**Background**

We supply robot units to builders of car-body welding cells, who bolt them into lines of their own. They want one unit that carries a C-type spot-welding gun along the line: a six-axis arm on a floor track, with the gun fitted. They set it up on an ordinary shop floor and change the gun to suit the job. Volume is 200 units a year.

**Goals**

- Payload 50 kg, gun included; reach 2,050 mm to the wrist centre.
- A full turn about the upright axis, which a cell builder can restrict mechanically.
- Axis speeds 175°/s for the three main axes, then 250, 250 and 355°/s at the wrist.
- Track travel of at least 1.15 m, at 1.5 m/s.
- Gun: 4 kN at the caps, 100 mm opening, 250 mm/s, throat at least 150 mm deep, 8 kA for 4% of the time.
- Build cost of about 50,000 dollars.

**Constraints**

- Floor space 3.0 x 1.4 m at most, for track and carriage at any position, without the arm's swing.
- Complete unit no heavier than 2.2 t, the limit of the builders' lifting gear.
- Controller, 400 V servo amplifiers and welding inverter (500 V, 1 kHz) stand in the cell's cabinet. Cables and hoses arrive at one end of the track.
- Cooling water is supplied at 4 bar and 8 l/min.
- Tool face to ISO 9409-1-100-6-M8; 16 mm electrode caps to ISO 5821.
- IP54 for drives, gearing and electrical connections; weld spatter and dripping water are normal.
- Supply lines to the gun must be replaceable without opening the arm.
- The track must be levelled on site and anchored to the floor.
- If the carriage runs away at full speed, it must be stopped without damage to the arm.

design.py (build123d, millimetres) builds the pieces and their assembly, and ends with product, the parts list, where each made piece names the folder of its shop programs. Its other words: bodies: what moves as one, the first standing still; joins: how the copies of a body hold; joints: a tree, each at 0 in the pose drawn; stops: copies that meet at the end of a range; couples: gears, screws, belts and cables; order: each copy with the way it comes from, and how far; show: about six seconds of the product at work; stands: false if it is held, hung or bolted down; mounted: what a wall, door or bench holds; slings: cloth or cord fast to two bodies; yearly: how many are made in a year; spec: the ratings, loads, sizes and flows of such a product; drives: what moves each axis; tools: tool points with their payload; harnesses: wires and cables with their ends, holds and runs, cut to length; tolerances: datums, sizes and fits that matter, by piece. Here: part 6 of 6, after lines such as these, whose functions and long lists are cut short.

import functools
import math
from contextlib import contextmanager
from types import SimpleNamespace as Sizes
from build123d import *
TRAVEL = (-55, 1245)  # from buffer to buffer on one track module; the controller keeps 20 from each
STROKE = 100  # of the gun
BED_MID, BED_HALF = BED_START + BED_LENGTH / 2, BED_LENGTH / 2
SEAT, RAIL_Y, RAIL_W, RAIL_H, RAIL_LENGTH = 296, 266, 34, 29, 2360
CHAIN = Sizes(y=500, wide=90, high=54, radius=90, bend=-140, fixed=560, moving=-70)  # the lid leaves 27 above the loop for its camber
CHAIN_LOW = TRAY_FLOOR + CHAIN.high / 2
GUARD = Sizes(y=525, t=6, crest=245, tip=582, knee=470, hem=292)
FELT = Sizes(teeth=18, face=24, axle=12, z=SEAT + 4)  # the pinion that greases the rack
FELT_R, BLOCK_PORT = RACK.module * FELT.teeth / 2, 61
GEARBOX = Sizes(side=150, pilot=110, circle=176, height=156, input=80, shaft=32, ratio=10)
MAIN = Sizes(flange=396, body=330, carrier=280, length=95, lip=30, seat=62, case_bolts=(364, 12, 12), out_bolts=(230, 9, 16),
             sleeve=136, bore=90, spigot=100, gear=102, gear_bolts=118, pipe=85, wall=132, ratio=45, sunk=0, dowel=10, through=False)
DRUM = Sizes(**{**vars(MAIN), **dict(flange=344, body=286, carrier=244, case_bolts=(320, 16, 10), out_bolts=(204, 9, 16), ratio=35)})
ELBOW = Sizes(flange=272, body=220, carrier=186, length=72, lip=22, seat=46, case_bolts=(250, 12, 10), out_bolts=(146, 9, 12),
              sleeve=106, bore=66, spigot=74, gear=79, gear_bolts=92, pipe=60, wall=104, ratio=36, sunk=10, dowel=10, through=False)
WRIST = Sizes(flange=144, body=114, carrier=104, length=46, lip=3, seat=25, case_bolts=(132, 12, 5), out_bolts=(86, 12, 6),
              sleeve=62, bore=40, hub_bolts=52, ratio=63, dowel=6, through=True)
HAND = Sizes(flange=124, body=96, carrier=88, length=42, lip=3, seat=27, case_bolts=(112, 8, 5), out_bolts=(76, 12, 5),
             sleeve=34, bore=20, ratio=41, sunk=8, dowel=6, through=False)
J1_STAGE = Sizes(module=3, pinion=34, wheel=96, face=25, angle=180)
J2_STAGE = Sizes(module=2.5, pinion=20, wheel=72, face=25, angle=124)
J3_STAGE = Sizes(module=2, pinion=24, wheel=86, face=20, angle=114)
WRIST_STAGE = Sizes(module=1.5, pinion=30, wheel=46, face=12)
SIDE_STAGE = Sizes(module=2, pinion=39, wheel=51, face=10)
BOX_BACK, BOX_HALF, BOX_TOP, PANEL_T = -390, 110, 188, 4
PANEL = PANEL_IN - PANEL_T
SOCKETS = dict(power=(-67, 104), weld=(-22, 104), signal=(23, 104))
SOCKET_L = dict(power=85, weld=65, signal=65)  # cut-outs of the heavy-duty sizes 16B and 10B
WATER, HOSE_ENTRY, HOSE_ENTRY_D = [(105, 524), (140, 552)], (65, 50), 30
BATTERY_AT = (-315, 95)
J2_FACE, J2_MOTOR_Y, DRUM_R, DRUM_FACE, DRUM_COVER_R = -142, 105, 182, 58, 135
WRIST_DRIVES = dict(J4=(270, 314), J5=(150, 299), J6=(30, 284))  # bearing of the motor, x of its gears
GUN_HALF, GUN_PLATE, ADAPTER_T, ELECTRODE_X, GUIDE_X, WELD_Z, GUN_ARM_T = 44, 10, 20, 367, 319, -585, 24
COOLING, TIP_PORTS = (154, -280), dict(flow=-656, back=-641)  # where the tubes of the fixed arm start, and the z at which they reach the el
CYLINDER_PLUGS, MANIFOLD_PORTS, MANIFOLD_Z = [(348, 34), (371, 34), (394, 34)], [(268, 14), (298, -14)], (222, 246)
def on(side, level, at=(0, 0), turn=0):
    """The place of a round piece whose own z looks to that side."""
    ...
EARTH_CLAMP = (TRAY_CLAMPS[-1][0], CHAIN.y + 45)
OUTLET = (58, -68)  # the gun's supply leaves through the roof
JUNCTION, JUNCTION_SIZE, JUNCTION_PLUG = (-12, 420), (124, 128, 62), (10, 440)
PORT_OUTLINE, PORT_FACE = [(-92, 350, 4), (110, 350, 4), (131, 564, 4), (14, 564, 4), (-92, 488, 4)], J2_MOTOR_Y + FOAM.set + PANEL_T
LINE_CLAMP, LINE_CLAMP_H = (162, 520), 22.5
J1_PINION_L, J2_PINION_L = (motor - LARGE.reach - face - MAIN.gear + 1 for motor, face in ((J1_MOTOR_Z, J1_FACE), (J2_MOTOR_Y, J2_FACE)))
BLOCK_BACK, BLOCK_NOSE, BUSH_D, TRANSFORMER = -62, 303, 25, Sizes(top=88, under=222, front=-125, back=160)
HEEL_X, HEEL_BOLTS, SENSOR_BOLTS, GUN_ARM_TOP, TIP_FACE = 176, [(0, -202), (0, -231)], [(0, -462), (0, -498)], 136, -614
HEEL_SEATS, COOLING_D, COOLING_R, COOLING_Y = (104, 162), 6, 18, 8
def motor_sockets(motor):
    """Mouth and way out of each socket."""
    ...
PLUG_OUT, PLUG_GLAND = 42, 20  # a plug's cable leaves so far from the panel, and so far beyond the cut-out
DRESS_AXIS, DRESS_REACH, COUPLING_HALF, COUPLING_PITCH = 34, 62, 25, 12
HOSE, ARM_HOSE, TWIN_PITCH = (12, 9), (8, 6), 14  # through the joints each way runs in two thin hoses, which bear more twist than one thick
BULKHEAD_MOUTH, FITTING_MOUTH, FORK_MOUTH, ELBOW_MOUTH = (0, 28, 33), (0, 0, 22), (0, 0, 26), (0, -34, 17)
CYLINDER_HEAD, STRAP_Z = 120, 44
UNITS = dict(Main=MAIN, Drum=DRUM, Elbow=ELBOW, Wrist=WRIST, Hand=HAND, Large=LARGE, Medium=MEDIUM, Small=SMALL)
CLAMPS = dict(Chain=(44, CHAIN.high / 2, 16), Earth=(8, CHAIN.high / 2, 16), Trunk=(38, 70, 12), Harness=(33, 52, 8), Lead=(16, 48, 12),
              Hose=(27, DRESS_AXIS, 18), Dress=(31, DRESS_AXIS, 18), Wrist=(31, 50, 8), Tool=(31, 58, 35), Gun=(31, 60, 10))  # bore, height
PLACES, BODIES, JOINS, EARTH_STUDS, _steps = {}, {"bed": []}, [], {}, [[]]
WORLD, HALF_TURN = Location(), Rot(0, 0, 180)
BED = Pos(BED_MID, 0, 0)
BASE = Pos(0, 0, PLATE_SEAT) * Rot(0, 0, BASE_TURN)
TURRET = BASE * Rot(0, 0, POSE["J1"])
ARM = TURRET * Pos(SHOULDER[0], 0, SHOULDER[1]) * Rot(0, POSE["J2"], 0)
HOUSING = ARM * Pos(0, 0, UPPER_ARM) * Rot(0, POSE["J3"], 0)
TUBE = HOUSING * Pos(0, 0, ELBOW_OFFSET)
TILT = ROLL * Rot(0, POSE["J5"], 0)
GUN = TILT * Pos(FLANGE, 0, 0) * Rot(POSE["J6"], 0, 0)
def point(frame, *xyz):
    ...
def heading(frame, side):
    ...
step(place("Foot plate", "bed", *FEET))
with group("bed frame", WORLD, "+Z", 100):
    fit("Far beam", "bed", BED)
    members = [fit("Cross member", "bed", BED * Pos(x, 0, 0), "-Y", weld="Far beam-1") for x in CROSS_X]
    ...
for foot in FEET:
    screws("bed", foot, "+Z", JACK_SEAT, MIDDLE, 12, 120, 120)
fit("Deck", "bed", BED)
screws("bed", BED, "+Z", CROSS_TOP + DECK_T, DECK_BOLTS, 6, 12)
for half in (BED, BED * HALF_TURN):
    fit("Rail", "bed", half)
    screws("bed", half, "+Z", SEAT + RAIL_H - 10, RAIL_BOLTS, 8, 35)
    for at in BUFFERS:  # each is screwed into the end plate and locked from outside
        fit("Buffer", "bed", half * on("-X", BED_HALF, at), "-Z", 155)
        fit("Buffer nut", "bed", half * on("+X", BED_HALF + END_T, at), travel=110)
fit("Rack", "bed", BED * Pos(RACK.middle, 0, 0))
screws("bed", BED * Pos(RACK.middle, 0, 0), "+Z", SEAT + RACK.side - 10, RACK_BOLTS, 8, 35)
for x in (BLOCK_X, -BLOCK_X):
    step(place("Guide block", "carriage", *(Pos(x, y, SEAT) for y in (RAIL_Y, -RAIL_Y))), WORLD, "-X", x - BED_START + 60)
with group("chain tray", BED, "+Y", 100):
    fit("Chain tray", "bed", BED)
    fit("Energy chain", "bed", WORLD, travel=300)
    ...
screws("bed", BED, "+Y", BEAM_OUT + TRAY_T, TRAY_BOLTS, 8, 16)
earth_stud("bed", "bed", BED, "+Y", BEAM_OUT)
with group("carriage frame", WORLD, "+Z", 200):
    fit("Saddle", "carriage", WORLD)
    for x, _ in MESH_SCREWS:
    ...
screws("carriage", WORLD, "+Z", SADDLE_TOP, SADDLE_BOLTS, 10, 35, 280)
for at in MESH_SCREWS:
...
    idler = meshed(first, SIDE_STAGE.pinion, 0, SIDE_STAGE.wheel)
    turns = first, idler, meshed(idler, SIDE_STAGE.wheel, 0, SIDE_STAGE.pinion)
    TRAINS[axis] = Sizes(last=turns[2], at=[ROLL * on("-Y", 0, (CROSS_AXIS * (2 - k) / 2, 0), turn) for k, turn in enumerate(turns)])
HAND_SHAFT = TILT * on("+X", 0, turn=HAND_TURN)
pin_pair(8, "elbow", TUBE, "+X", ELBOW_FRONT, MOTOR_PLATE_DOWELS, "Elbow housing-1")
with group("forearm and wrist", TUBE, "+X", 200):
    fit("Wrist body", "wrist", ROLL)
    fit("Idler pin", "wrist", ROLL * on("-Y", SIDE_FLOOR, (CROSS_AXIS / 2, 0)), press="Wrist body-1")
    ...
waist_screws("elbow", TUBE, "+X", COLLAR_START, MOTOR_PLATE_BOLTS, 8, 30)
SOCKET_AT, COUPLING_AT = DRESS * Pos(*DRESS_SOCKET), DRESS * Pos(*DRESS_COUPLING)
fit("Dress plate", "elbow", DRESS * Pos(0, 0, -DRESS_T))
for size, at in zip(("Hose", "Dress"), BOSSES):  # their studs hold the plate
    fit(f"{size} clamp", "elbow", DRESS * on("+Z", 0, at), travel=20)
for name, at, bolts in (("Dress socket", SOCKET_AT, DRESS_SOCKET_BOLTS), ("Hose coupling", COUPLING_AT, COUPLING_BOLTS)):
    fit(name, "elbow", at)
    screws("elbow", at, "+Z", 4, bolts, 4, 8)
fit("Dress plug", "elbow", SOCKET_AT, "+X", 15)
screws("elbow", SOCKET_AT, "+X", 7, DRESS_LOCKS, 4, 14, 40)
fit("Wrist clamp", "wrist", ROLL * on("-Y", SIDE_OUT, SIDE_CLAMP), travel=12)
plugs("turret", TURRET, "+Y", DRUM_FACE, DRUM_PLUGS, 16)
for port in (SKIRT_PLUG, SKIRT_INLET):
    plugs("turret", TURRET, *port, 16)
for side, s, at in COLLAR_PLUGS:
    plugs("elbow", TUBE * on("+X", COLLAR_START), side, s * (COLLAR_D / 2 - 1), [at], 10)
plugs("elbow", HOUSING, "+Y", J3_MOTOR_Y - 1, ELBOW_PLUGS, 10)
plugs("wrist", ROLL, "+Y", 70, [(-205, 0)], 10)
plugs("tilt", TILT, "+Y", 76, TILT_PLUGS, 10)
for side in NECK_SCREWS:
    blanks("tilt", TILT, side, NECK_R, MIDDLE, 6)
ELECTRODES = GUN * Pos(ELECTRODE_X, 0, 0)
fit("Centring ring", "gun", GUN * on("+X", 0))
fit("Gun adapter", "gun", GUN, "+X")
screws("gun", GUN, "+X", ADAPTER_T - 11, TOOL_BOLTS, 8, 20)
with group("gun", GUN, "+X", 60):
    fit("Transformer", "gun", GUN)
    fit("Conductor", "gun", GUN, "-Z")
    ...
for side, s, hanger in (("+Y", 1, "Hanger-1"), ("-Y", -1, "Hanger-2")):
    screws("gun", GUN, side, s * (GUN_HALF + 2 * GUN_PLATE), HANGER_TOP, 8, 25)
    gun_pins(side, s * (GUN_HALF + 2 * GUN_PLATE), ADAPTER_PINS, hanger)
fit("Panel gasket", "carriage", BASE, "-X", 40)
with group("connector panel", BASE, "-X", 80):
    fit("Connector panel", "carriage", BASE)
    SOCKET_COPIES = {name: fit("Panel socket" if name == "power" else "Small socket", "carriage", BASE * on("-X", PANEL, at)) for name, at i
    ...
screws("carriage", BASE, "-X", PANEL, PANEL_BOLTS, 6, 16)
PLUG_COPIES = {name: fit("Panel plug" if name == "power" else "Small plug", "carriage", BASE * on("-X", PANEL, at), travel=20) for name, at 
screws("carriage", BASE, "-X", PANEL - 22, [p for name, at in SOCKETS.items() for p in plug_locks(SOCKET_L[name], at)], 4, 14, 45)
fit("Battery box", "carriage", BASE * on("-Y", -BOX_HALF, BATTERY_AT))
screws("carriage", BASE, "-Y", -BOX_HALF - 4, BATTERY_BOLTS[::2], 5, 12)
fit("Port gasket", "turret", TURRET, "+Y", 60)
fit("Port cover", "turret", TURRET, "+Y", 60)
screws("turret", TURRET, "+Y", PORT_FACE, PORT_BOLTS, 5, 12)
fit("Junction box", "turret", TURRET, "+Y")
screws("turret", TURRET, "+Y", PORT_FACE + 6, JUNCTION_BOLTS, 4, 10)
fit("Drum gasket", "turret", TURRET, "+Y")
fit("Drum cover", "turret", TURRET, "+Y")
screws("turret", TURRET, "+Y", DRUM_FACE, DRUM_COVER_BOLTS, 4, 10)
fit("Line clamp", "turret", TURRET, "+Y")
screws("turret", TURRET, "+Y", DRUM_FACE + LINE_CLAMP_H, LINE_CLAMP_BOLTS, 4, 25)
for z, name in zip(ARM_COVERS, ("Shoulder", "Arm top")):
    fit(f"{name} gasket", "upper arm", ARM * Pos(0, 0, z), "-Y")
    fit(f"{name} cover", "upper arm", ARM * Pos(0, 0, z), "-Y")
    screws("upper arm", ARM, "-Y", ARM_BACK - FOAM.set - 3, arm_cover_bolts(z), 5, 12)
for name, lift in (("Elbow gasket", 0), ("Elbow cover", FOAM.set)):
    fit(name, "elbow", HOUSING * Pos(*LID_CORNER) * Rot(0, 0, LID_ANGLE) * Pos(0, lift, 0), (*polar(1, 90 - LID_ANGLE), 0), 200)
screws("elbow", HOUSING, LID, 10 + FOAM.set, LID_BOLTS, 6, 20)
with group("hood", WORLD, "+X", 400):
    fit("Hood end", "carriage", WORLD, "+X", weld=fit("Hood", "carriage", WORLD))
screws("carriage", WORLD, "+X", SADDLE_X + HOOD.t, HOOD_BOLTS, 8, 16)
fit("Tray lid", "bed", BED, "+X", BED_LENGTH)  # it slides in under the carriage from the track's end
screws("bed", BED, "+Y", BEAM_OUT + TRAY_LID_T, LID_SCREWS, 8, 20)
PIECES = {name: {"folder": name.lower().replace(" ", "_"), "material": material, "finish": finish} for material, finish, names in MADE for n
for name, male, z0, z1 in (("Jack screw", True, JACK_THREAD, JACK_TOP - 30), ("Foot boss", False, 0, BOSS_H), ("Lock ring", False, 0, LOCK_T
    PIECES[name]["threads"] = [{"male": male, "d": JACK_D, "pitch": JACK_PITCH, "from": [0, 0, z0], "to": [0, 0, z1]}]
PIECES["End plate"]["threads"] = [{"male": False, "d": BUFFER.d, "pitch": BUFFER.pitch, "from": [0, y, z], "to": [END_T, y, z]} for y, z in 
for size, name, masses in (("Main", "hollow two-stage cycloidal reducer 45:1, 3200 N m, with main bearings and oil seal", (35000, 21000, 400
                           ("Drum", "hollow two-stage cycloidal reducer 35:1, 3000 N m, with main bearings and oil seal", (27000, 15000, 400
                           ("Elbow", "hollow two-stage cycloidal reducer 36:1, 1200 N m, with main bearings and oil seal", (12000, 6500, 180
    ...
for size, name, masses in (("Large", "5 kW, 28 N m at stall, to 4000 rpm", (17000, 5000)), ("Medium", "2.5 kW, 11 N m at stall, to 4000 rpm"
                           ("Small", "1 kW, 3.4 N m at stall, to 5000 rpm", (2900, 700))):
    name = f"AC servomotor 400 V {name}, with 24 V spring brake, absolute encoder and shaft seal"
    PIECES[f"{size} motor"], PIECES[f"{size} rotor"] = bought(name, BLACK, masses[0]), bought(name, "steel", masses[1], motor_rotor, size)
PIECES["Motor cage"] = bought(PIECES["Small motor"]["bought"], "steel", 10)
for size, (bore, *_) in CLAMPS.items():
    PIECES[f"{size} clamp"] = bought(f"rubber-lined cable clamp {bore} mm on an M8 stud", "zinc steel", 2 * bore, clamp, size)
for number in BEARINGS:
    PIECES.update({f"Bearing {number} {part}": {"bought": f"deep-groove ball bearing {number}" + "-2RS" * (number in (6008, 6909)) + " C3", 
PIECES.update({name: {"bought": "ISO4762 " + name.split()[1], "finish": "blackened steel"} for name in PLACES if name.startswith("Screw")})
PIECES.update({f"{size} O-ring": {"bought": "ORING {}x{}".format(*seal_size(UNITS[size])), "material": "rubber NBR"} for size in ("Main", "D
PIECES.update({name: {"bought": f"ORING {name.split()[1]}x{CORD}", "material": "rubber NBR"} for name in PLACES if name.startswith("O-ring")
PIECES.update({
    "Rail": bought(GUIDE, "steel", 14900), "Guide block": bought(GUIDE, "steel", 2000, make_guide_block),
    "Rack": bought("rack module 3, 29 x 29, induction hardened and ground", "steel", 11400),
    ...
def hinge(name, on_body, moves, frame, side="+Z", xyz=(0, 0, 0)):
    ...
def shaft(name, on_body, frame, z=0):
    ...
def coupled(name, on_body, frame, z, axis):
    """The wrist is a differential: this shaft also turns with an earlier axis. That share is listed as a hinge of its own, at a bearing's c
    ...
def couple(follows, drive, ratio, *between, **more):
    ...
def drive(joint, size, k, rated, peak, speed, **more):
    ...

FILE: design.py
# ---------------------------------------------------------------- wiring
# The controller, its eight servo amplifiers and the welding inverter stand in a cabinet; all cables from it enter the chain tray.
# 400 V three-phase from one amplifier for each axis, at its rated torque: track 10 A (20 peak), J1 and J2 17 A (40), J3 7 A (17), J4 to J6 3.2 A (7), gun 2.5 A (7).
# 24 V from the cabinet's brake outputs, 1 A to each spring brake; 24 V, 0.1 A to the gun's thermostat, and on through the cylinder's encoder lead to its strain sensor.
# 5 V from each amplifier, 0.2 A to its serial absolute encoder, with 0.14 V lost at most; 6 V from four cells, through the backup board, keeps the counts.
# The screen of each signal cable runs on through a pin of its own at every plug.
# 500 V at 1 kHz from the inverter, 150 A for 4% of the time and so 30 A in heat, to the gun's transformer, behind the cabinet's 50 A breaker.
# That gives 8 kA through shunt, clamp, rod, holder, shank and caps, and back through the fixed arm and the conductor; all are insulated from the frame.
# Its 16 mm2 earth loops through one twin lug each on panel, base, turret, upper arm and elbow, so that no fault current passes a bearing.
# Cooling water at 4 bar and 8 l/min, of which the hoses take 2 bar, to the transformer, whose ports feed the fixed and the moving cap side by side.
# The cabinet's flow monitor shuts the water off when less comes back than goes out.
# The two-channel stop circuit of cabinet and pendant opens the amplifiers' and the inverter's contactors and drops all brakes.
SERVOS = dict(track=(2.5, 10), J1=(4, 17), J2=(4, 17), J3=(1, 7), J4=(0.75, 3.2), J5=(0.75, 3.2), J6=(0.75, 3.2), gun=(0.75, 2.5))  # mm2, A
ARM_AXES, HARNESSES = list(SERVOS)[1:], []
# Cores: net, colour, mm2, A.
SCREEN = [("SCREEN", "grey", 0.14, 0)]
ENCODER = [("5V", "red", 0.5, 0.2), ("0V", "blue", 0.5, 0.2), ("DATA", "white", 0.14, 0.02), ("DATAN", "green", 0.14, 0.02), *SCREEN]
BACKUP = [("BAT", "orange", 0.14, 0.001), ("GND", "black", 0.14, 0.001)]
FORCE = [("24V", "brown", 0.14, 0.1), ("0V", "blue", 0.14, 0.1), ("FORCE", "black", 0.14, 0.02)]
SENSORS = [*FORCE, ("HOT", "white", 0.14, 0.02), *SCREEN]
CABLE_D = {"4x4+2x0.5": 11.9, "4x2.5+2x0.5": 10.1, "4x1+2x0.5": 7.5, "4x0.75+2x0.5": 6.9, "2x0.5+3x0.14": 5.5, "2x0.5+5x0.14": 5.5}
WELD, EARTH_WIRE = [(net, "16 mm2 black flex 600 V", 30) for net in ("WELD_U", "WELD_V")], ("PE", "16 mm2 green-yellow flex", 0)


def named(owner, cores):
    return [(f"{owner}_{net}", *rest) for net, *rest in cores]


def motor_cores(axis):
    mm2, amps = SERVOS[axis]
    return named(axis, [*((phase, "black", mm2, amps) for phase in "UVW"), ("PE", "green-yellow", mm2, 0), ("BRAKE", "black", 0.5, 1), ("BRAKEN", "white", 0.5, 1)])


# The pins of the panel's sockets, from 1 on, for the plug outside and the leads inside alike.
# Power: the 4 mm2 cores of J1 and J2 on the 40 A contacts 1 to 8, the other motors on the 16 A contacts 9 to 28, and the brakes on the 10 A contacts 29 to 42.
PANEL_PINS = dict(power=sorted((core[0] for axis in ARM_AXES for core in motor_cores(axis)), key=lambda net: "BRAKE" in net), weld=[wire[0] for wire in (*WELD, EARTH_WIRE)],
                  signal=[core[0] for owner in (*ARM_AXES, "sensor") for core in named(owner, SENSORS if owner == "sensor" else ENCODER)])


def end(copy, by, frame, at, out, **more):
    return {"on": copy, "by": by, "at": point(frame, *at), "out": heading(frame, out), **{k: heading(frame, v) if k in ("row", "exit") else v for k, v in more.items()}}


def motor_end(size, k, by, socket=0):
    return end(f"{size} motor-{k}", by, PLACES[f"{size} motor"][k - 1], *motor_sockets(UNITS[size])[socket], row="+Z" if size == "Medium" else "+X", keyed=f"code pin {size} {k}")


def earth_end(name, frame, out):
    copy, seat = EARTH_STUDS[name]
    return {**end(copy, "ring M8", seat, (0, 0, 0), "+X", row="+Z"), "out": heading(frame, out)}


def held(size, k, side="+X"):
    at = PLACES[f"{size} clamp"][k - 1]
    return {"by": f"{size} clamp-{k}", "at": point(at, 0, 0, CLAMPS[size][1]), "along": heading(at, side)}


def hold(frame, at, side, **how):
    return {**how, "at": point(frame, *at), "along": heading(frame, side)}


def led(frame, *points):
    return [point(frame, *p) for p in points]


class Harness:
    """Gives each conductor its pin: at the panel by PANEL_PINS, elsewhere in the order of listing."""

    def __init__(self, name, ends, holds, runs, **more):
        self.pins, self.wires, self.cables = {plug: [] for plug in ends} | PANEL_PINS, [], []
        HARNESSES.append({"name": name, "ends": ends, "holds": holds, "runs": runs, "wires": self.wires, "cables": self.cables, **more})

    def pin(self, plug, name):
        if plug not in PANEL_PINS and name not in self.pins[plug]:
            self.pins[plug].append(name)
        return str(self.pins[plug].index(name) + 1)

    def wire(self, a, b, name, size, amps, net=None):
        self.wires.append([net or net_of(name), f"{a}.{self.pin(a, name)}", f"{b}.{self.pin(b, name)}", size, amps])

    def cable(self, a, b, cores, most=4, colour="black"):
        """most: the thickest core that a short lead needs."""
        sizes = [min(core[2], most) for core in cores]
        kind = "+".join(f"{sizes.count(mm2)}x{mm2}" for mm2 in sorted(set(sizes), reverse=True))
        self.cables.append({"kind": f"{kind} screened robot cable {colour}", **({"d": CABLE_D[kind]} if kind in CABLE_D else {}), "from": a, "to": b,
                            "cores": [[net_of(name), self.pin(a, name), self.pin(b, name), f"{tint} {mm2} mm2", amps] for (name, tint, _, amps), mm2 in zip(cores, sizes)]})

    def hose(self, a, b, d, bore):
        self.cables.append({"kind": f"PU hose {d}x{bore} black", "d": d, "from": a, "to": b})


def net_of(name):
    return "PE" if name.endswith("PE") else name


WAYS = ("flow", "return")
harness = Harness("Track", {
    "cabinet": {"by": "open", "at": point(BED, BED_HALF, CHAIN.y, CHAIN_LOW), "out": heading(WORLD, "-X")},
    **{name: end(SOCKET_COPIES[name], "heavy-duty", BASE * on("-X", PANEL, at), (0, SOCKET_L[name] / 2 + PLUG_GLAND, PLUG_OUT), "+Y", drawn=PLUG_COPIES[name], after=PLUG_COPIES[name], amps=amps, keyed=f"code pin {name}")
       for (name, at), amps in zip(SOCKETS.items(), (40, 70, 10))},
    **{name: end(f"Water bulkhead-{k + 1}", "fitting", PLACES["Water bulkhead"][k], BULKHEAD_MOUTH, "+Y") for k, name in enumerate(WAYS)},
    "motor": motor_end("Large", 1, "M23 6"), "encoder": motor_end("Large", 1, "M12 8", 1)},
    {**{name: held("Chain", k + 1, "-X") for k, name in enumerate(("tray", "middle", "entry", "arm", "leg"))}, "branch": hold(WORLD, (-55, 652, 470), (1, -0.65, 0.2)),
     "guard": hold(WORLD, (20, GUARD.y - 3, 476), "-Y"), "saddle": held("Lead", 1)},
    [{"via": ["cabinet", 352, "entry", 453, "middle", 453, "tray"], "cover": "ties"}, {"via": ["tray", 1112, *led(WORLD, (40, CHAIN.y, CHAIN_LOW), (CHAIN.bend - CHAIN.radius, CHAIN.y, CHAIN_LOW + CHAIN.radius)), "arm"], "chain": True},
     {"via": ["arm", 290, *led(WORLD, (52, 585, 232)), "leg", 385, *led(WORLD, (-150, 672, 330), (-115, 672, 440)), "branch", 160, "guard"], "cover": "ties"},
     *({"via": ["guard", length, *led(WORLD, (x / 2 + 5, 445, 540), (x, 436, 630)), name], "cover": "ties"} for (name, (x, _)), length in zip(SOCKETS.items(), (275, 270, 270))),
     *(["branch", length, name] for name, length in zip(WAYS, (180, 220))),
     ["guard", 465, *led(WORLD, (25, 340, 450), (60, 200, 420)), "saddle"],
     *(["saddle", length, *led(WORLD, (325, 135, 430), (405, 50, 446)), name] for name, length in (("motor", 395), ("encoder", 425)))], after="@connector panel")
harness.cable("cabinet", "motor", motor_cores("track"))
harness.cable("cabinet", "encoder", named("track", ENCODER + BACKUP))
for axis in ARM_AXES:
    harness.cable("cabinet", "power", motor_cores(axis))
    harness.cable("cabinet", "signal", named(axis, ENCODER))
harness.cable("cabinet", "signal", named("sensor", SENSORS))
for wire in (*WELD, EARTH_WIRE):
    harness.wire("cabinet", "weld", *wire)
for name in WAYS:
    harness.hose("cabinet", name, *HOSE)

Harness("Bed earth", {"cabinet": {"by": "open", "at": point(BED, BED_HALF, EARTH_CLAMP[1], CHAIN_LOW), "out": heading(BED, "-X")}, "stud": earth_end("bed", BED, "+X")},
        {"entry": held("Earth", 1, "-X")}, [["cabinet", 353, "entry", 295, "stud"]], after="Earth stud-1").wire("cabinet", "stud", *EARTH_WIRE)

# Through J1, J2 and J3 the wires and hoses lie loose and greased, with no cover, so that each turns by itself between the two clamps of its joint.
# Slack in each end of the upper arm winds and unwinds with J2 and J3
SHOULDER_COIL = [(0, -150, 0), (8, -205, 4), (50, -250, -25), (25, -250, -80), (-45, -240, -65)]
TOP_BOW = [(-20, -225, 200), (10, -220, 400), (-10, -235, 700), (-50, -252, 810), (-48, -252, 880), (-8, -215, 885), (0, -150, 872)]
BONDS = {f"{name} earth": earth_end(name, frame, out) for name, frame, out in
         (("panel", BASE, "+Y"), ("base", BASE, "-X"), ("turret", TURRET, (-1, 0, 2)), ("arm", ARM, "+Z"), ("elbow", HOUSING, (1, 0, 2)))}
harness = Harness("Arm", {
    **{name: end(copy, "lead", BASE, (PANEL + 18, *SOCKETS[name]), "+X") for name, copy in SOCKET_COPIES.items()},
    **{name: end(f"Hose fork-{k + 1}", "fitting", PLACES["Hose fork"][k], FORK_MOUTH, "+Z", row="+X", pitch=TWIN_PITCH) for k, name in enumerate(WAYS)},
    "backup": {"board": "Backup board-1", "ref": "J2"}, **BONDS,
    "box": end("Junction box-1", "Mega-Fit 2x4", TURRET, (JUNCTION_PLUG[0], PORT_FACE, JUNCTION_PLUG[1] - 8), "-Y", row="+X", mm2=4),
    "box signal": end("Junction box-1", "Micro-Fit 2x9", TURRET, (JUNCTION_PLUG[0], PORT_FACE, JUNCTION_PLUG[1] + 8), "-Y", row="+X"),
    "J3": motor_end("Medium", 1, "Mini-Fit 2x7"), **{axis: motor_end("Small", k + 1, "Mini-Fit 2x7") for k, axis in enumerate(WRIST_DRIVES)},
    "gun": end("Dress socket-1", "lead", SOCKET_AT, (-DRESS_REACH, 0, DRESS_AXIS), "-X"),
    "water": end("Hose coupling-1", "fitting", COUPLING_AT, (-COUPLING_HALF, 0, DRESS_AXIS), "-X", row="+Z", pitch=COUPLING_PITCH)},
    {"entry": hold(BASE, (PANEL, *HOSE_ENTRY), "+X", by="Hose grommet-1"), "base": held("Trunk", 1), "turret": held("Harness", 1), "shoulder": held("Harness", 2), "elbow": held("Harness", 3),
     "forearm": held("Hose", 1)},
    [*([name, length, "base"] for name, length in (("power", 198), ("weld", 188), ("signal", 188), ("backup", 200), ("entry", 180))),
     *([name, length, *led(WORLD, (x - 10, 440, z + 45), (78, 445, 655)), "entry"] for name, length, (x, z) in zip(WAYS, (230, 260), WATER)),
     ["base", 245, *led(BASE, (-340, -8, 62)), "panel earth"], ["base", 185, *led(BASE, (-335, -35, 55)), "base earth"],
     ["base", 905, *led(BASE, (-90, 0, 66), (-10, 0, 110), (5, 0, 250)), *led(TURRET, (0, 12, 365)), "turret"],
     {"via": ["turret", 265, *led(TURRET, (80, 66, 530), (30, 50, 520), (10, 45, 460)), "box"], "cover": "ties"},
     {"via": ["turret", 225, *led(TURRET, (80, 70, 525), (35, 60, 515), (10, 60, 470)), "box signal"], "cover": "ties"},
     ["turret", 255, *led(TURRET, (70, 40, 530), (25, 24, 500), (40, 20, 450)), "turret earth"],
     ["turret", 730, *led(TURRET, (118, 22, 530), (152, -30, 565)), *led(ARM, *SHOULDER_COIL), "shoulder"],
     ["shoulder", 230, *led(ARM, (-30, -215, 115), (25, -200, 120)), "arm earth"],
     ["shoulder", 1280, *led(ARM, *TOP_BOW), *led(HOUSING, (0, -50, -4), (24, 6, 18)), "elbow"],
     ["elbow", 120, *led(HOUSING, (76, -6, 92)), "elbow earth"],
     {"via": ["elbow", 230, *led(HOUSING, (58, 22, 150), (44, 52, 190), (32, 80, 165)), "J3"], "cover": "ties"}, ["elbow", 80, "J4"],
     ["elbow", 190, *led(HOUSING, (55, -5, 140), (56, -35, 185)), "J5"], ["elbow", 180, *led(HOUSING, (55, 30, 140), (56, 42, 185)), "J6"],
     {"via": ["elbow", 620, *led(HOUSING, (45, -25, 150), (25, -66, 205), (*OUTLET, 254), (115, -92, 277), (165, -119, 264), (215, -121, 210), (285, -104, 125)), "forearm"], "cover": "sleeve"},
     {"via": ["forearm", 66, "gun"], "cover": "sleeve"}, ["forearm", 119, "water"]], after="@gun")
for axis in ARM_AXES:
    plug, small_plug = ("box", "box signal") if axis in ("J1", "J2") else (axis, axis)
    for name, colour, mm2, amps in motor_cores(axis):
        harness.wire("power", small_plug if "BRAKE" in name else plug, name, f"{mm2} mm2 {colour} flex", amps)
    harness.cable("signal", small_plug, named(axis, ENCODER))
    for net, colour, _, amps in BACKUP:
        harness.wire("backup", small_plug, f"{axis}_{net}", f"AWG26 {colour} flex", amps, net)
harness.cable("signal", "gun", named("sensor", SENSORS))
for wire in WELD:
    harness.wire("weld", "gun", *wire)
for a, b in zip(("weld", *BONDS), (*BONDS, "gun")):
    harness.wire(a, b, *EARTH_WIRE)
for name in sorted(2 * WAYS):
    harness.hose(name, "water", *ARM_HOSE)

# The dress pack: jacketed cables and hoses in a flame-retardant spiral guard, which takes the wear. It meets the gun along the flange's axis, so that its slack stands back from the work.
ROLL_LOOP = [(705, -125, -85), (725, -260, -147), (755, -390, -216), (855, -400, -226), (900, -282, -179), (915, -152, -145)]  # slack for J4
TOOL_LOOP = [(15, -200, 95), (-10, -350, 152), (28, -520, 196), (170, -530, 196), (220, -377, 142), (230, -210, 75), (308, -122, 44)]  # slack for J5 and J6
harness = Harness("Dress pack", {
    "plug": end("Dress socket-1", "heavy-duty", SOCKET_AT, (DRESS_REACH, 0, DRESS_AXIS), "+X", drawn="Dress plug-1", amps=70),
    "water": end("Hose coupling-1", "fitting", COUPLING_AT, (COUPLING_HALF, 0, DRESS_AXIS), "+X", row="+Z", pitch=COUPLING_PITCH),
    "gun": end("Transformer-1", "heavy-duty", GUN, (160, 0, TRANSFORMER.back + 14), "+Z", row="+X", exit="-Y", amps=70),
    **{name: end(f"Hose elbow-{k + 1}", "fitting", PLACES["Hose elbow"][k], ELBOW_MOUTH, "-Y", row="+X", pitch=TWIN_PITCH) for k, name in enumerate(WAYS)}},
    {"forearm": held("Dress", 1), "wrist": held("Wrist", 1), "tool": held("Tool", 1), "frame": held("Gun", 1)},
    [{"via": ["plug", 66, "forearm"], "cover": "sleeve"}, ["water", 93, "forearm"],
     {"via": ["forearm", 1000, *led(TUBE, *ROLL_LOOP), "wrist", 1150, *led(TILT, *TOOL_LOOP), "tool", 120, "frame"], "cover": "spiral"},
     {"via": ["frame", 285, *led(GUN, (255, -118, 140), (185, -95, 195)), "gun"], "cover": "spiral"},
     *({"via": ["frame", length, *led(GUN, (x, -112, 190), (x, y - 75, 255)), name], "cover": "sleeve"} for name, length, (x, y) in zip(WAYS, (285, 260), MANIFOLD_PORTS))], after="@gun")
for cores in (motor_cores("gun"), named("gun", ENCODER + BACKUP), named("sensor", SENSORS)):
    harness.cable("plug", "gun", cores)
for net, _, amps in WELD:
    harness.cables.append({"kind": "1x16 robot cable 1000 V black", "from": "plug", "to": "gun", "cores": [[net, harness.pin("plug", net), harness.pin("gun", net), "black", amps]]})
harness.wire("plug", "gun", *EARTH_WIRE)
for name in sorted(2 * WAYS):
    harness.hose("water", name, *ARM_HOSE)

harness = Harness("Battery", {"cells": end("Battery box-1", "lead", BASE, (BATTERY_AT[0], -BOX_HALF, BATTERY_AT[1]), "+Y"), "board": {"board": "Backup board-1", "ref": "J1"}}, {},
                  [["cells", 230, *led(BASE, (-315, -80, 105), (-315, -30, 140), (-325, 35, 135)), "board"]], after="@gun")
harness.wire("cells", "board", "CELLS", "AWG24 red", 0.01)
harness.wire("cells", "board", "GND", "AWG24 black", 0.01)

BOX_REAR, BOX_ROOF = JUNCTION[0] - JUNCTION_SIZE[0] / 2, JUNCTION[1] + JUNCTION_SIZE[1] / 2
for axis, k, socket, at, out, length, bow in (("J1", 2, 0, (BOX_REAR, 125, 425), "-X", 165, (-143, 105, 452)), ("J1", 2, 1, (BOX_REAR, 150, 425), "-X", 235, (-180, 122, 455)),
                                             ("J2", 3, 0, (-7, 135, BOX_ROOF), "+Z", 215, (-7, 155, 600)), ("J2", 3, 1, (-45, 130, BOX_ROOF), "+Z", 285, (-30, 155, 635))):
    harness = Harness(f"{axis} {('motor', 'encoder')[socket]} lead", {"box": end("Junction box-1", "lead", TURRET, at, out), "motor": motor_end("Large", k, ("M23 6", "M12 8")[socket], socket)}, {},
                      [["box", length, *led(TURRET, bow), "motor"]])
    harness.cable("box", "motor", *((named(axis, ENCODER + BACKUP), 0.14) if socket else (motor_cores(axis),)))

for k, (s, length) in enumerate(((1, 145), (-1, 170))):  # the user's two air lines are parked in the line clamp
    Harness(f"User air {k + 1}", {"box": end("Junction box-1", "fitting", TURRET, (78, PORT_FACE + 34, JUNCTION[1] + 20 + 20 * s), "+X"),
                                  "clamp": end("Line clamp-1", "fitting", TURRET, (LINE_CLAMP[0], DRUM_FACE + LINE_CLAMP_H, LINE_CLAMP[1] + 5 * s), "+Y")},
            {}, [["box", length, "clamp"]]).hose("box", "clamp", 6, 4)

for name, k, by, at, length, way_points, *cable in (("motor", 2, "M17 7", (186, GUN_HALF, -112), 375, [(383, 52, -70), (317, 70, -145), (245, 84, -160)], motor_cores("gun"), 0.34),
                                                    ("encoder", 0, "M12 12", (196, GUN_HALF, -88), 270, [(335, 60, -39), (270, 72, -108)], named("gun", ENCODER + BACKUP) + named("sensor", FORCE), 0.14)):
    harness = Harness(f"Gun {name} lead", {"box": end("Transformer-1", "lead", GUN, at, (1, 3, -1)), "cylinder": end("Gun cylinder-1", by, GUN, (*CYLINDER_PLUGS[k], CYLINDER_HEAD), "-Z")},
                      {"strap": hold(GUN, (*CYLINDER_PLUGS[k], STRAP_Z), "-Z", by="Cable strap-1")}, [["cylinder", 36 - 6 * k, "strap", length, *led(GUN, *way_points), "box"]])
    harness.cable("box", "cylinder", *cable)

harness = Harness("Gun sensor lead", {"cylinder": end("Gun cylinder-1", "M8 4", GUN, (*CYLINDER_PLUGS[1], CYLINDER_HEAD), "-Z"), "sensor": end("Force sensor-1", "lead", GUN, (GUN_ARM_TOP - 5, 0, -452), "+Z")},
                  {"strap": hold(GUN, (*CYLINDER_PLUGS[1], STRAP_Z), "-Z", by="Cable strap-1"), "arm": hold(GUN, (GUN_ARM_TOP - 2.5, 6, -330), (0, -0.3, -1), by="tape", on="Fixed arm-1")},
                  [["cylinder", 46, "strap", 500, *led(GUN, (366, 58, -75), (282, 70, -180), (165, 42, -272)), "arm", 124, "sensor"]])
harness.cable("cylinder", "sensor", named("sensor", FORCE), colour="orange")

for k, (name, s) in enumerate(zip(WAYS, (1, -1))):
    Harness(f"Transformer {name}", {"a": end(f"Hose fitting-{k + 1}", "fitting", PLACES["Hose fitting"][k], FITTING_MOUTH, "+Z"), "b": end("Transformer-1", "fitting", GUN, (TRANSFORMER.under, MANIFOLD_PORTS[k][1], 152), "+X")},
            {}, [["a", (78, 106)[k], "b"]], after="Hanger-1").hose("a", "b", 10, 8)
    Harness(f"Fixed arm {name}", {"a": end("Transformer-1", "fitting", GUN, (COOLING[0], s * 32, TRANSFORMER.front), "-Z"),
                                  "b": end(f"Hose union-{k + 1}", "fitting", PLACES["Hose union"][k], (0, 0, 18), "+Z")},
            {}, [["a", 146, *led(GUN, (COOLING[0], s * 26, -215)), "b"]]).hose("a", "b", COOLING_D, COOLING_D - 2)
    Harness(f"Moving cap {name}", {"a": end("Transformer-1", "fitting", GUN, (208 - 8 * k, -GUN_HALF, -88 - 20 * k), "-Y"),
                                   "b": end(f"Hose nipple-{k + 1}", "fitting", PLACES["Hose nipple"][k], (0, 0, 17), "+Z")},
            {}, [["a", 410, *led(GUN, (235, -120, -140 - 20 * k), (290, -135, -235 - 20 * k), (345, -110, -330 - 20 * k)), "b"]]).hose("a", "b", COOLING_D, COOLING_D - 2)

SIDE_RATIO, WRIST_RATIO = SIDE_STAGE.pinion / SIDE_STAGE.wheel, WRIST_STAGE.wheel / WRIST_STAGE.pinion
product = {
    "name": "Six-axis spot-welding robot on a floor track",
    "yearly": 200,
    "pieces": PIECES,
    "bodies": BODIES,
    "joins": JOINS,
    # The gun's frame is pinned at assembly and stays a matched set. Each piece's own route lists that last reaming
    "tolerances": {"together": [["Gun adapter", "Hanger"], ["Hanger", "Side plate"], ["Side plate", "Arm block"]]},
    "joints": [
        {"name": "track", "type": "slide", "on": "bed", "moves": "carriage", "at": point(WORLD, 0, RAIL_Y, SEAT), "axis": heading(WORLD, "+X"), "range": list(TRAVEL)},
        hinge("J1", "carriage", "turret", J1_AT), hinge("J2", "turret", "upper arm", J2_AT), hinge("J3", "upper arm", "elbow", J3_AT),
        hinge("J4", "elbow", "wrist", J4_AT, "-Z"), hinge("J5", "wrist", "tilt", J5_AT, "-Z"), hinge("J6", "tilt", "gun", J6_AT, "-Z"),
        {"name": "gun", "type": "slide", "on": "gun", "moves": "electrode", "at": point(ELECTRODES, 0, 0, -120), "axis": heading(GUN, "+Z"), "range": [0, STROKE]},
        shaft("track pinion", "carriage", DRIVE), shaft("track rotor", "carriage", TRACK_MOTOR), shaft("felt pinion", "carriage", FELT_WHEEL, -FELT.face),
        shaft("J1 input", "turret", J1_AT, 50), shaft("J2 input", "turret", J2_AT, 50), shaft("J3 input", "elbow", J3_AT, 40),
        shaft("J1 rotor", "turret", J1_DRIVE), shaft("J2 rotor", "turret", J2_DRIVE), shaft("J3 rotor", "elbow", J3_DRIVE),
        *(joint for axis in ("J5", "J6") for joint in coupled(f"{axis} rotor", "elbow", WRIST_MOTOR_AT[axis], 0, "J4")),
        shaft("J4 rotor", "elbow", WRIST_MOTOR_AT["J4"]),
        shaft("J4 shaft", "elbow", MITRES, 300), shaft("J5 shaft", "wrist", MITRES, 300), shaft("J6 shaft", "wrist", MITRES, 300),
        *(shaft(name, "wrist", at, 85) for name, at in zip(("J5 cross", "J5 idler", "J5 input", "J6 cross", "J6 idler", "J6 through"), TRAINS["J5"].at + TRAINS["J6"].at)),
        *coupled("J6 input", "tilt", HAND_SHAFT, 50, "J5"),
    ],
    "stops": [{"joint": "track", "at": TRAVEL[0], "between": ["Striker-2", "Buffer-4"]}, {"joint": "track", "at": TRAVEL[1], "between": ["Striker-1", "Buffer-2"]},
              {"joint": "gun", "at": 0, "between": ["Electrode cap-2", "Electrode cap-1"]}, {"joint": "gun", "at": STROKE, "between": ["Cylinder rod-1", "Gun cylinder-1"]}],
    "slings": [["Shunt-1", "gun", "electrode"]],  # a limp strap, screwed to both
    "couples": [
        couple("track pinion", "track", math.degrees(1 / PINION_R), "Track pinion-1", "Rack-1"),
        couple("felt pinion", "track", math.degrees(1 / FELT_R), "Felt pinion-1", "Rack-1"),
        couple("track rotor", "track pinion", GEARBOX.ratio, "Gearbox input-1", "Gearbox output-1", unit=True),
        couple("J1 input", "J1", MAIN.ratio, "Main reducer input-1", "Main reducer carrier-1", unit=True),
        couple("J2 input", "J2", -DRUM.ratio, "Drum reducer input-1", "Drum reducer carrier-1", unit=True),
        couple("J3 input", "J3", -ELBOW.ratio, "Elbow reducer input-1", "Elbow reducer carrier-1", unit=True),
        *(couple(f"{axis} rotor", f"{axis} input", -stage.wheel / stage.pinion, f"{axis} pinion-1", f"{axis} centre gear-1") for axis, stage in (("J1", J1_STAGE), ("J2", J2_STAGE), ("J3", J3_STAGE))),
        couple("J4 shaft", "J4", WRIST.ratio, "Wrist reducer input-1", "Wrist reducer carrier-1", unit=True),
        couple("J5 input", "J5", WRIST.ratio, "Wrist reducer input-2", "Wrist reducer carrier-2", unit=True),
        couple("J5 idler", "J5 input", -SIDE_RATIO, "Idler-1", "J5 side gear-2"),
        couple("J5 cross", "J5 idler", -1 / SIDE_RATIO, "J5 side gear-1", "Idler-1"),
        couple("J5 shaft", "J5 cross", -1, "Large mitre-1", "Large mitre-2"),
        couple("J6 input", "J6", -HAND.ratio, "Hand reducer input-1", "Hand reducer carrier-1", unit=True),
        couple("J6 through", "J6 input", -1, "Small mitre-4", "Small mitre-3"),
        couple("J6 idler", "J6 through", -SIDE_RATIO, "Idler-2", "J6 side gear-2"),
        couple("J6 cross", "J6 idler", -1 / SIDE_RATIO, "J6 side gear-1", "Idler-2"),
        couple("J6 shaft", "J6 cross", -1, "Small mitre-1", "Small mitre-2"),
        *(couple(f"{axis} rotor", f"{axis} shaft", -WRIST_RATIO, f"Wrist pinion-{k + 1}", f"{axis} wheel-1") for k, axis in enumerate(WRIST_DRIVES)),
        couple("J5 rotor by J4", "J4", WRIST_RATIO, "Wrist pinion-2", "J5 wheel-1"),
        couple("J6 rotor by J4", "J4", WRIST_RATIO, "Wrist pinion-3", "J6 wheel-1"),
        couple("J6 input by J5", "J5", -1, "Small mitre-3", "Small mitre-4"),
    ],
    # Motor x ratio x efficiency: track 28 x 10 x 0.92 on a 72 pinion, J1 28 x 127 x 0.85, J2 28 x 126 x 0.85, J3 11 x 129 x 0.85,
    # J4 3.4 x 96.6 x 0.85, J5 3.4 x 96.6 x 0.79, J6 3.4 x 62.9 x 0.77. None is rated above this, or above its reducer.
    # The motor of J6 turns with J5 as well as with J4
    "drives": [
        drive("track", "Large", 1, 4000, 8000, 1500),
        drive("J1", "Large", 2, 3000, 7000, 175), drive("J2", "Large", 3, 2990, 7000, 175), drive("J3", "Medium", 1, 1200, 2900, 175),
        drive("J4", "Small", 1, 250, 550, 250), drive("J5", "Small", 2, 250, 550, 250, **{"with": "J4"}), drive("J6", "Small", 3, 150, 320, 355, **{"with": "J4"}),
        {"joint": "gun", "by": ["Gun cylinder-1", "Cylinder rod-1"], "rated": 2500, "peak": 4000, "speed": 250, "brake": True},
    ],
    "tools": [{"on": "Electrode cap-1", "at": point(ELECTRODES, 0, 0, WELD_Z), "payload_kg": 4}],
    "harnesses": HARNESSES,
    "order": _steps[0],
    "show": [
        {"move": {"gun": 80, "track": 350, "J1": 25, "J2": -20, "J3": -15, "J4": -30}, "seconds": 1.3},
        {"move": {"track": 900, "J1": 50, "J2": 5, "J3": -30, "J4": -62, "J5": -60, "J6": 28}, "seconds": 1.5},
        {"move": {"gun": 2}, "seconds": 0.5},
        {"move": {"gun": 80}, "seconds": 0.5},
        {"move": {"track": 600, "J1": 10, "J2": -15, "J3": -20, "J5": -40, "J6": 90}, "seconds": 1.2},
        {"move": {"track": 0, "J1": 0, "J2": 0, "J3": 0, "J4": 0, "J5": 0, "J6": 0, "gun": 0}, "seconds": 1.5},
    ],
    "stands": False,
    "mounted": [f"Foot plate-{k}" for k in range(1, 5)],  # each by four M20 anchors in the floor
    "spec": {"grams": 1880000, "volts": 400, "watts": 2500, "ip": 54, "mates": [["Tool flange-1", "PCD 100"]], "loads": [{"joint": "gun", "newtons": 4000}],
             "flows": [{"of": "water", "bar": 4, "in": point(PLACES["Hose union"][0], 0, 0, 15), "out": point(PLACES["Hose union"][1], 0, 0, 15), "bore": 1.2},
                       {"of": "water", "bar": 4, "in": point(PLACES["Hose nipple"][0], 0, 0, 14), "out": point(PLACES["Hose nipple"][1], 0, 0, 14), "bore": 1.2}]},
}
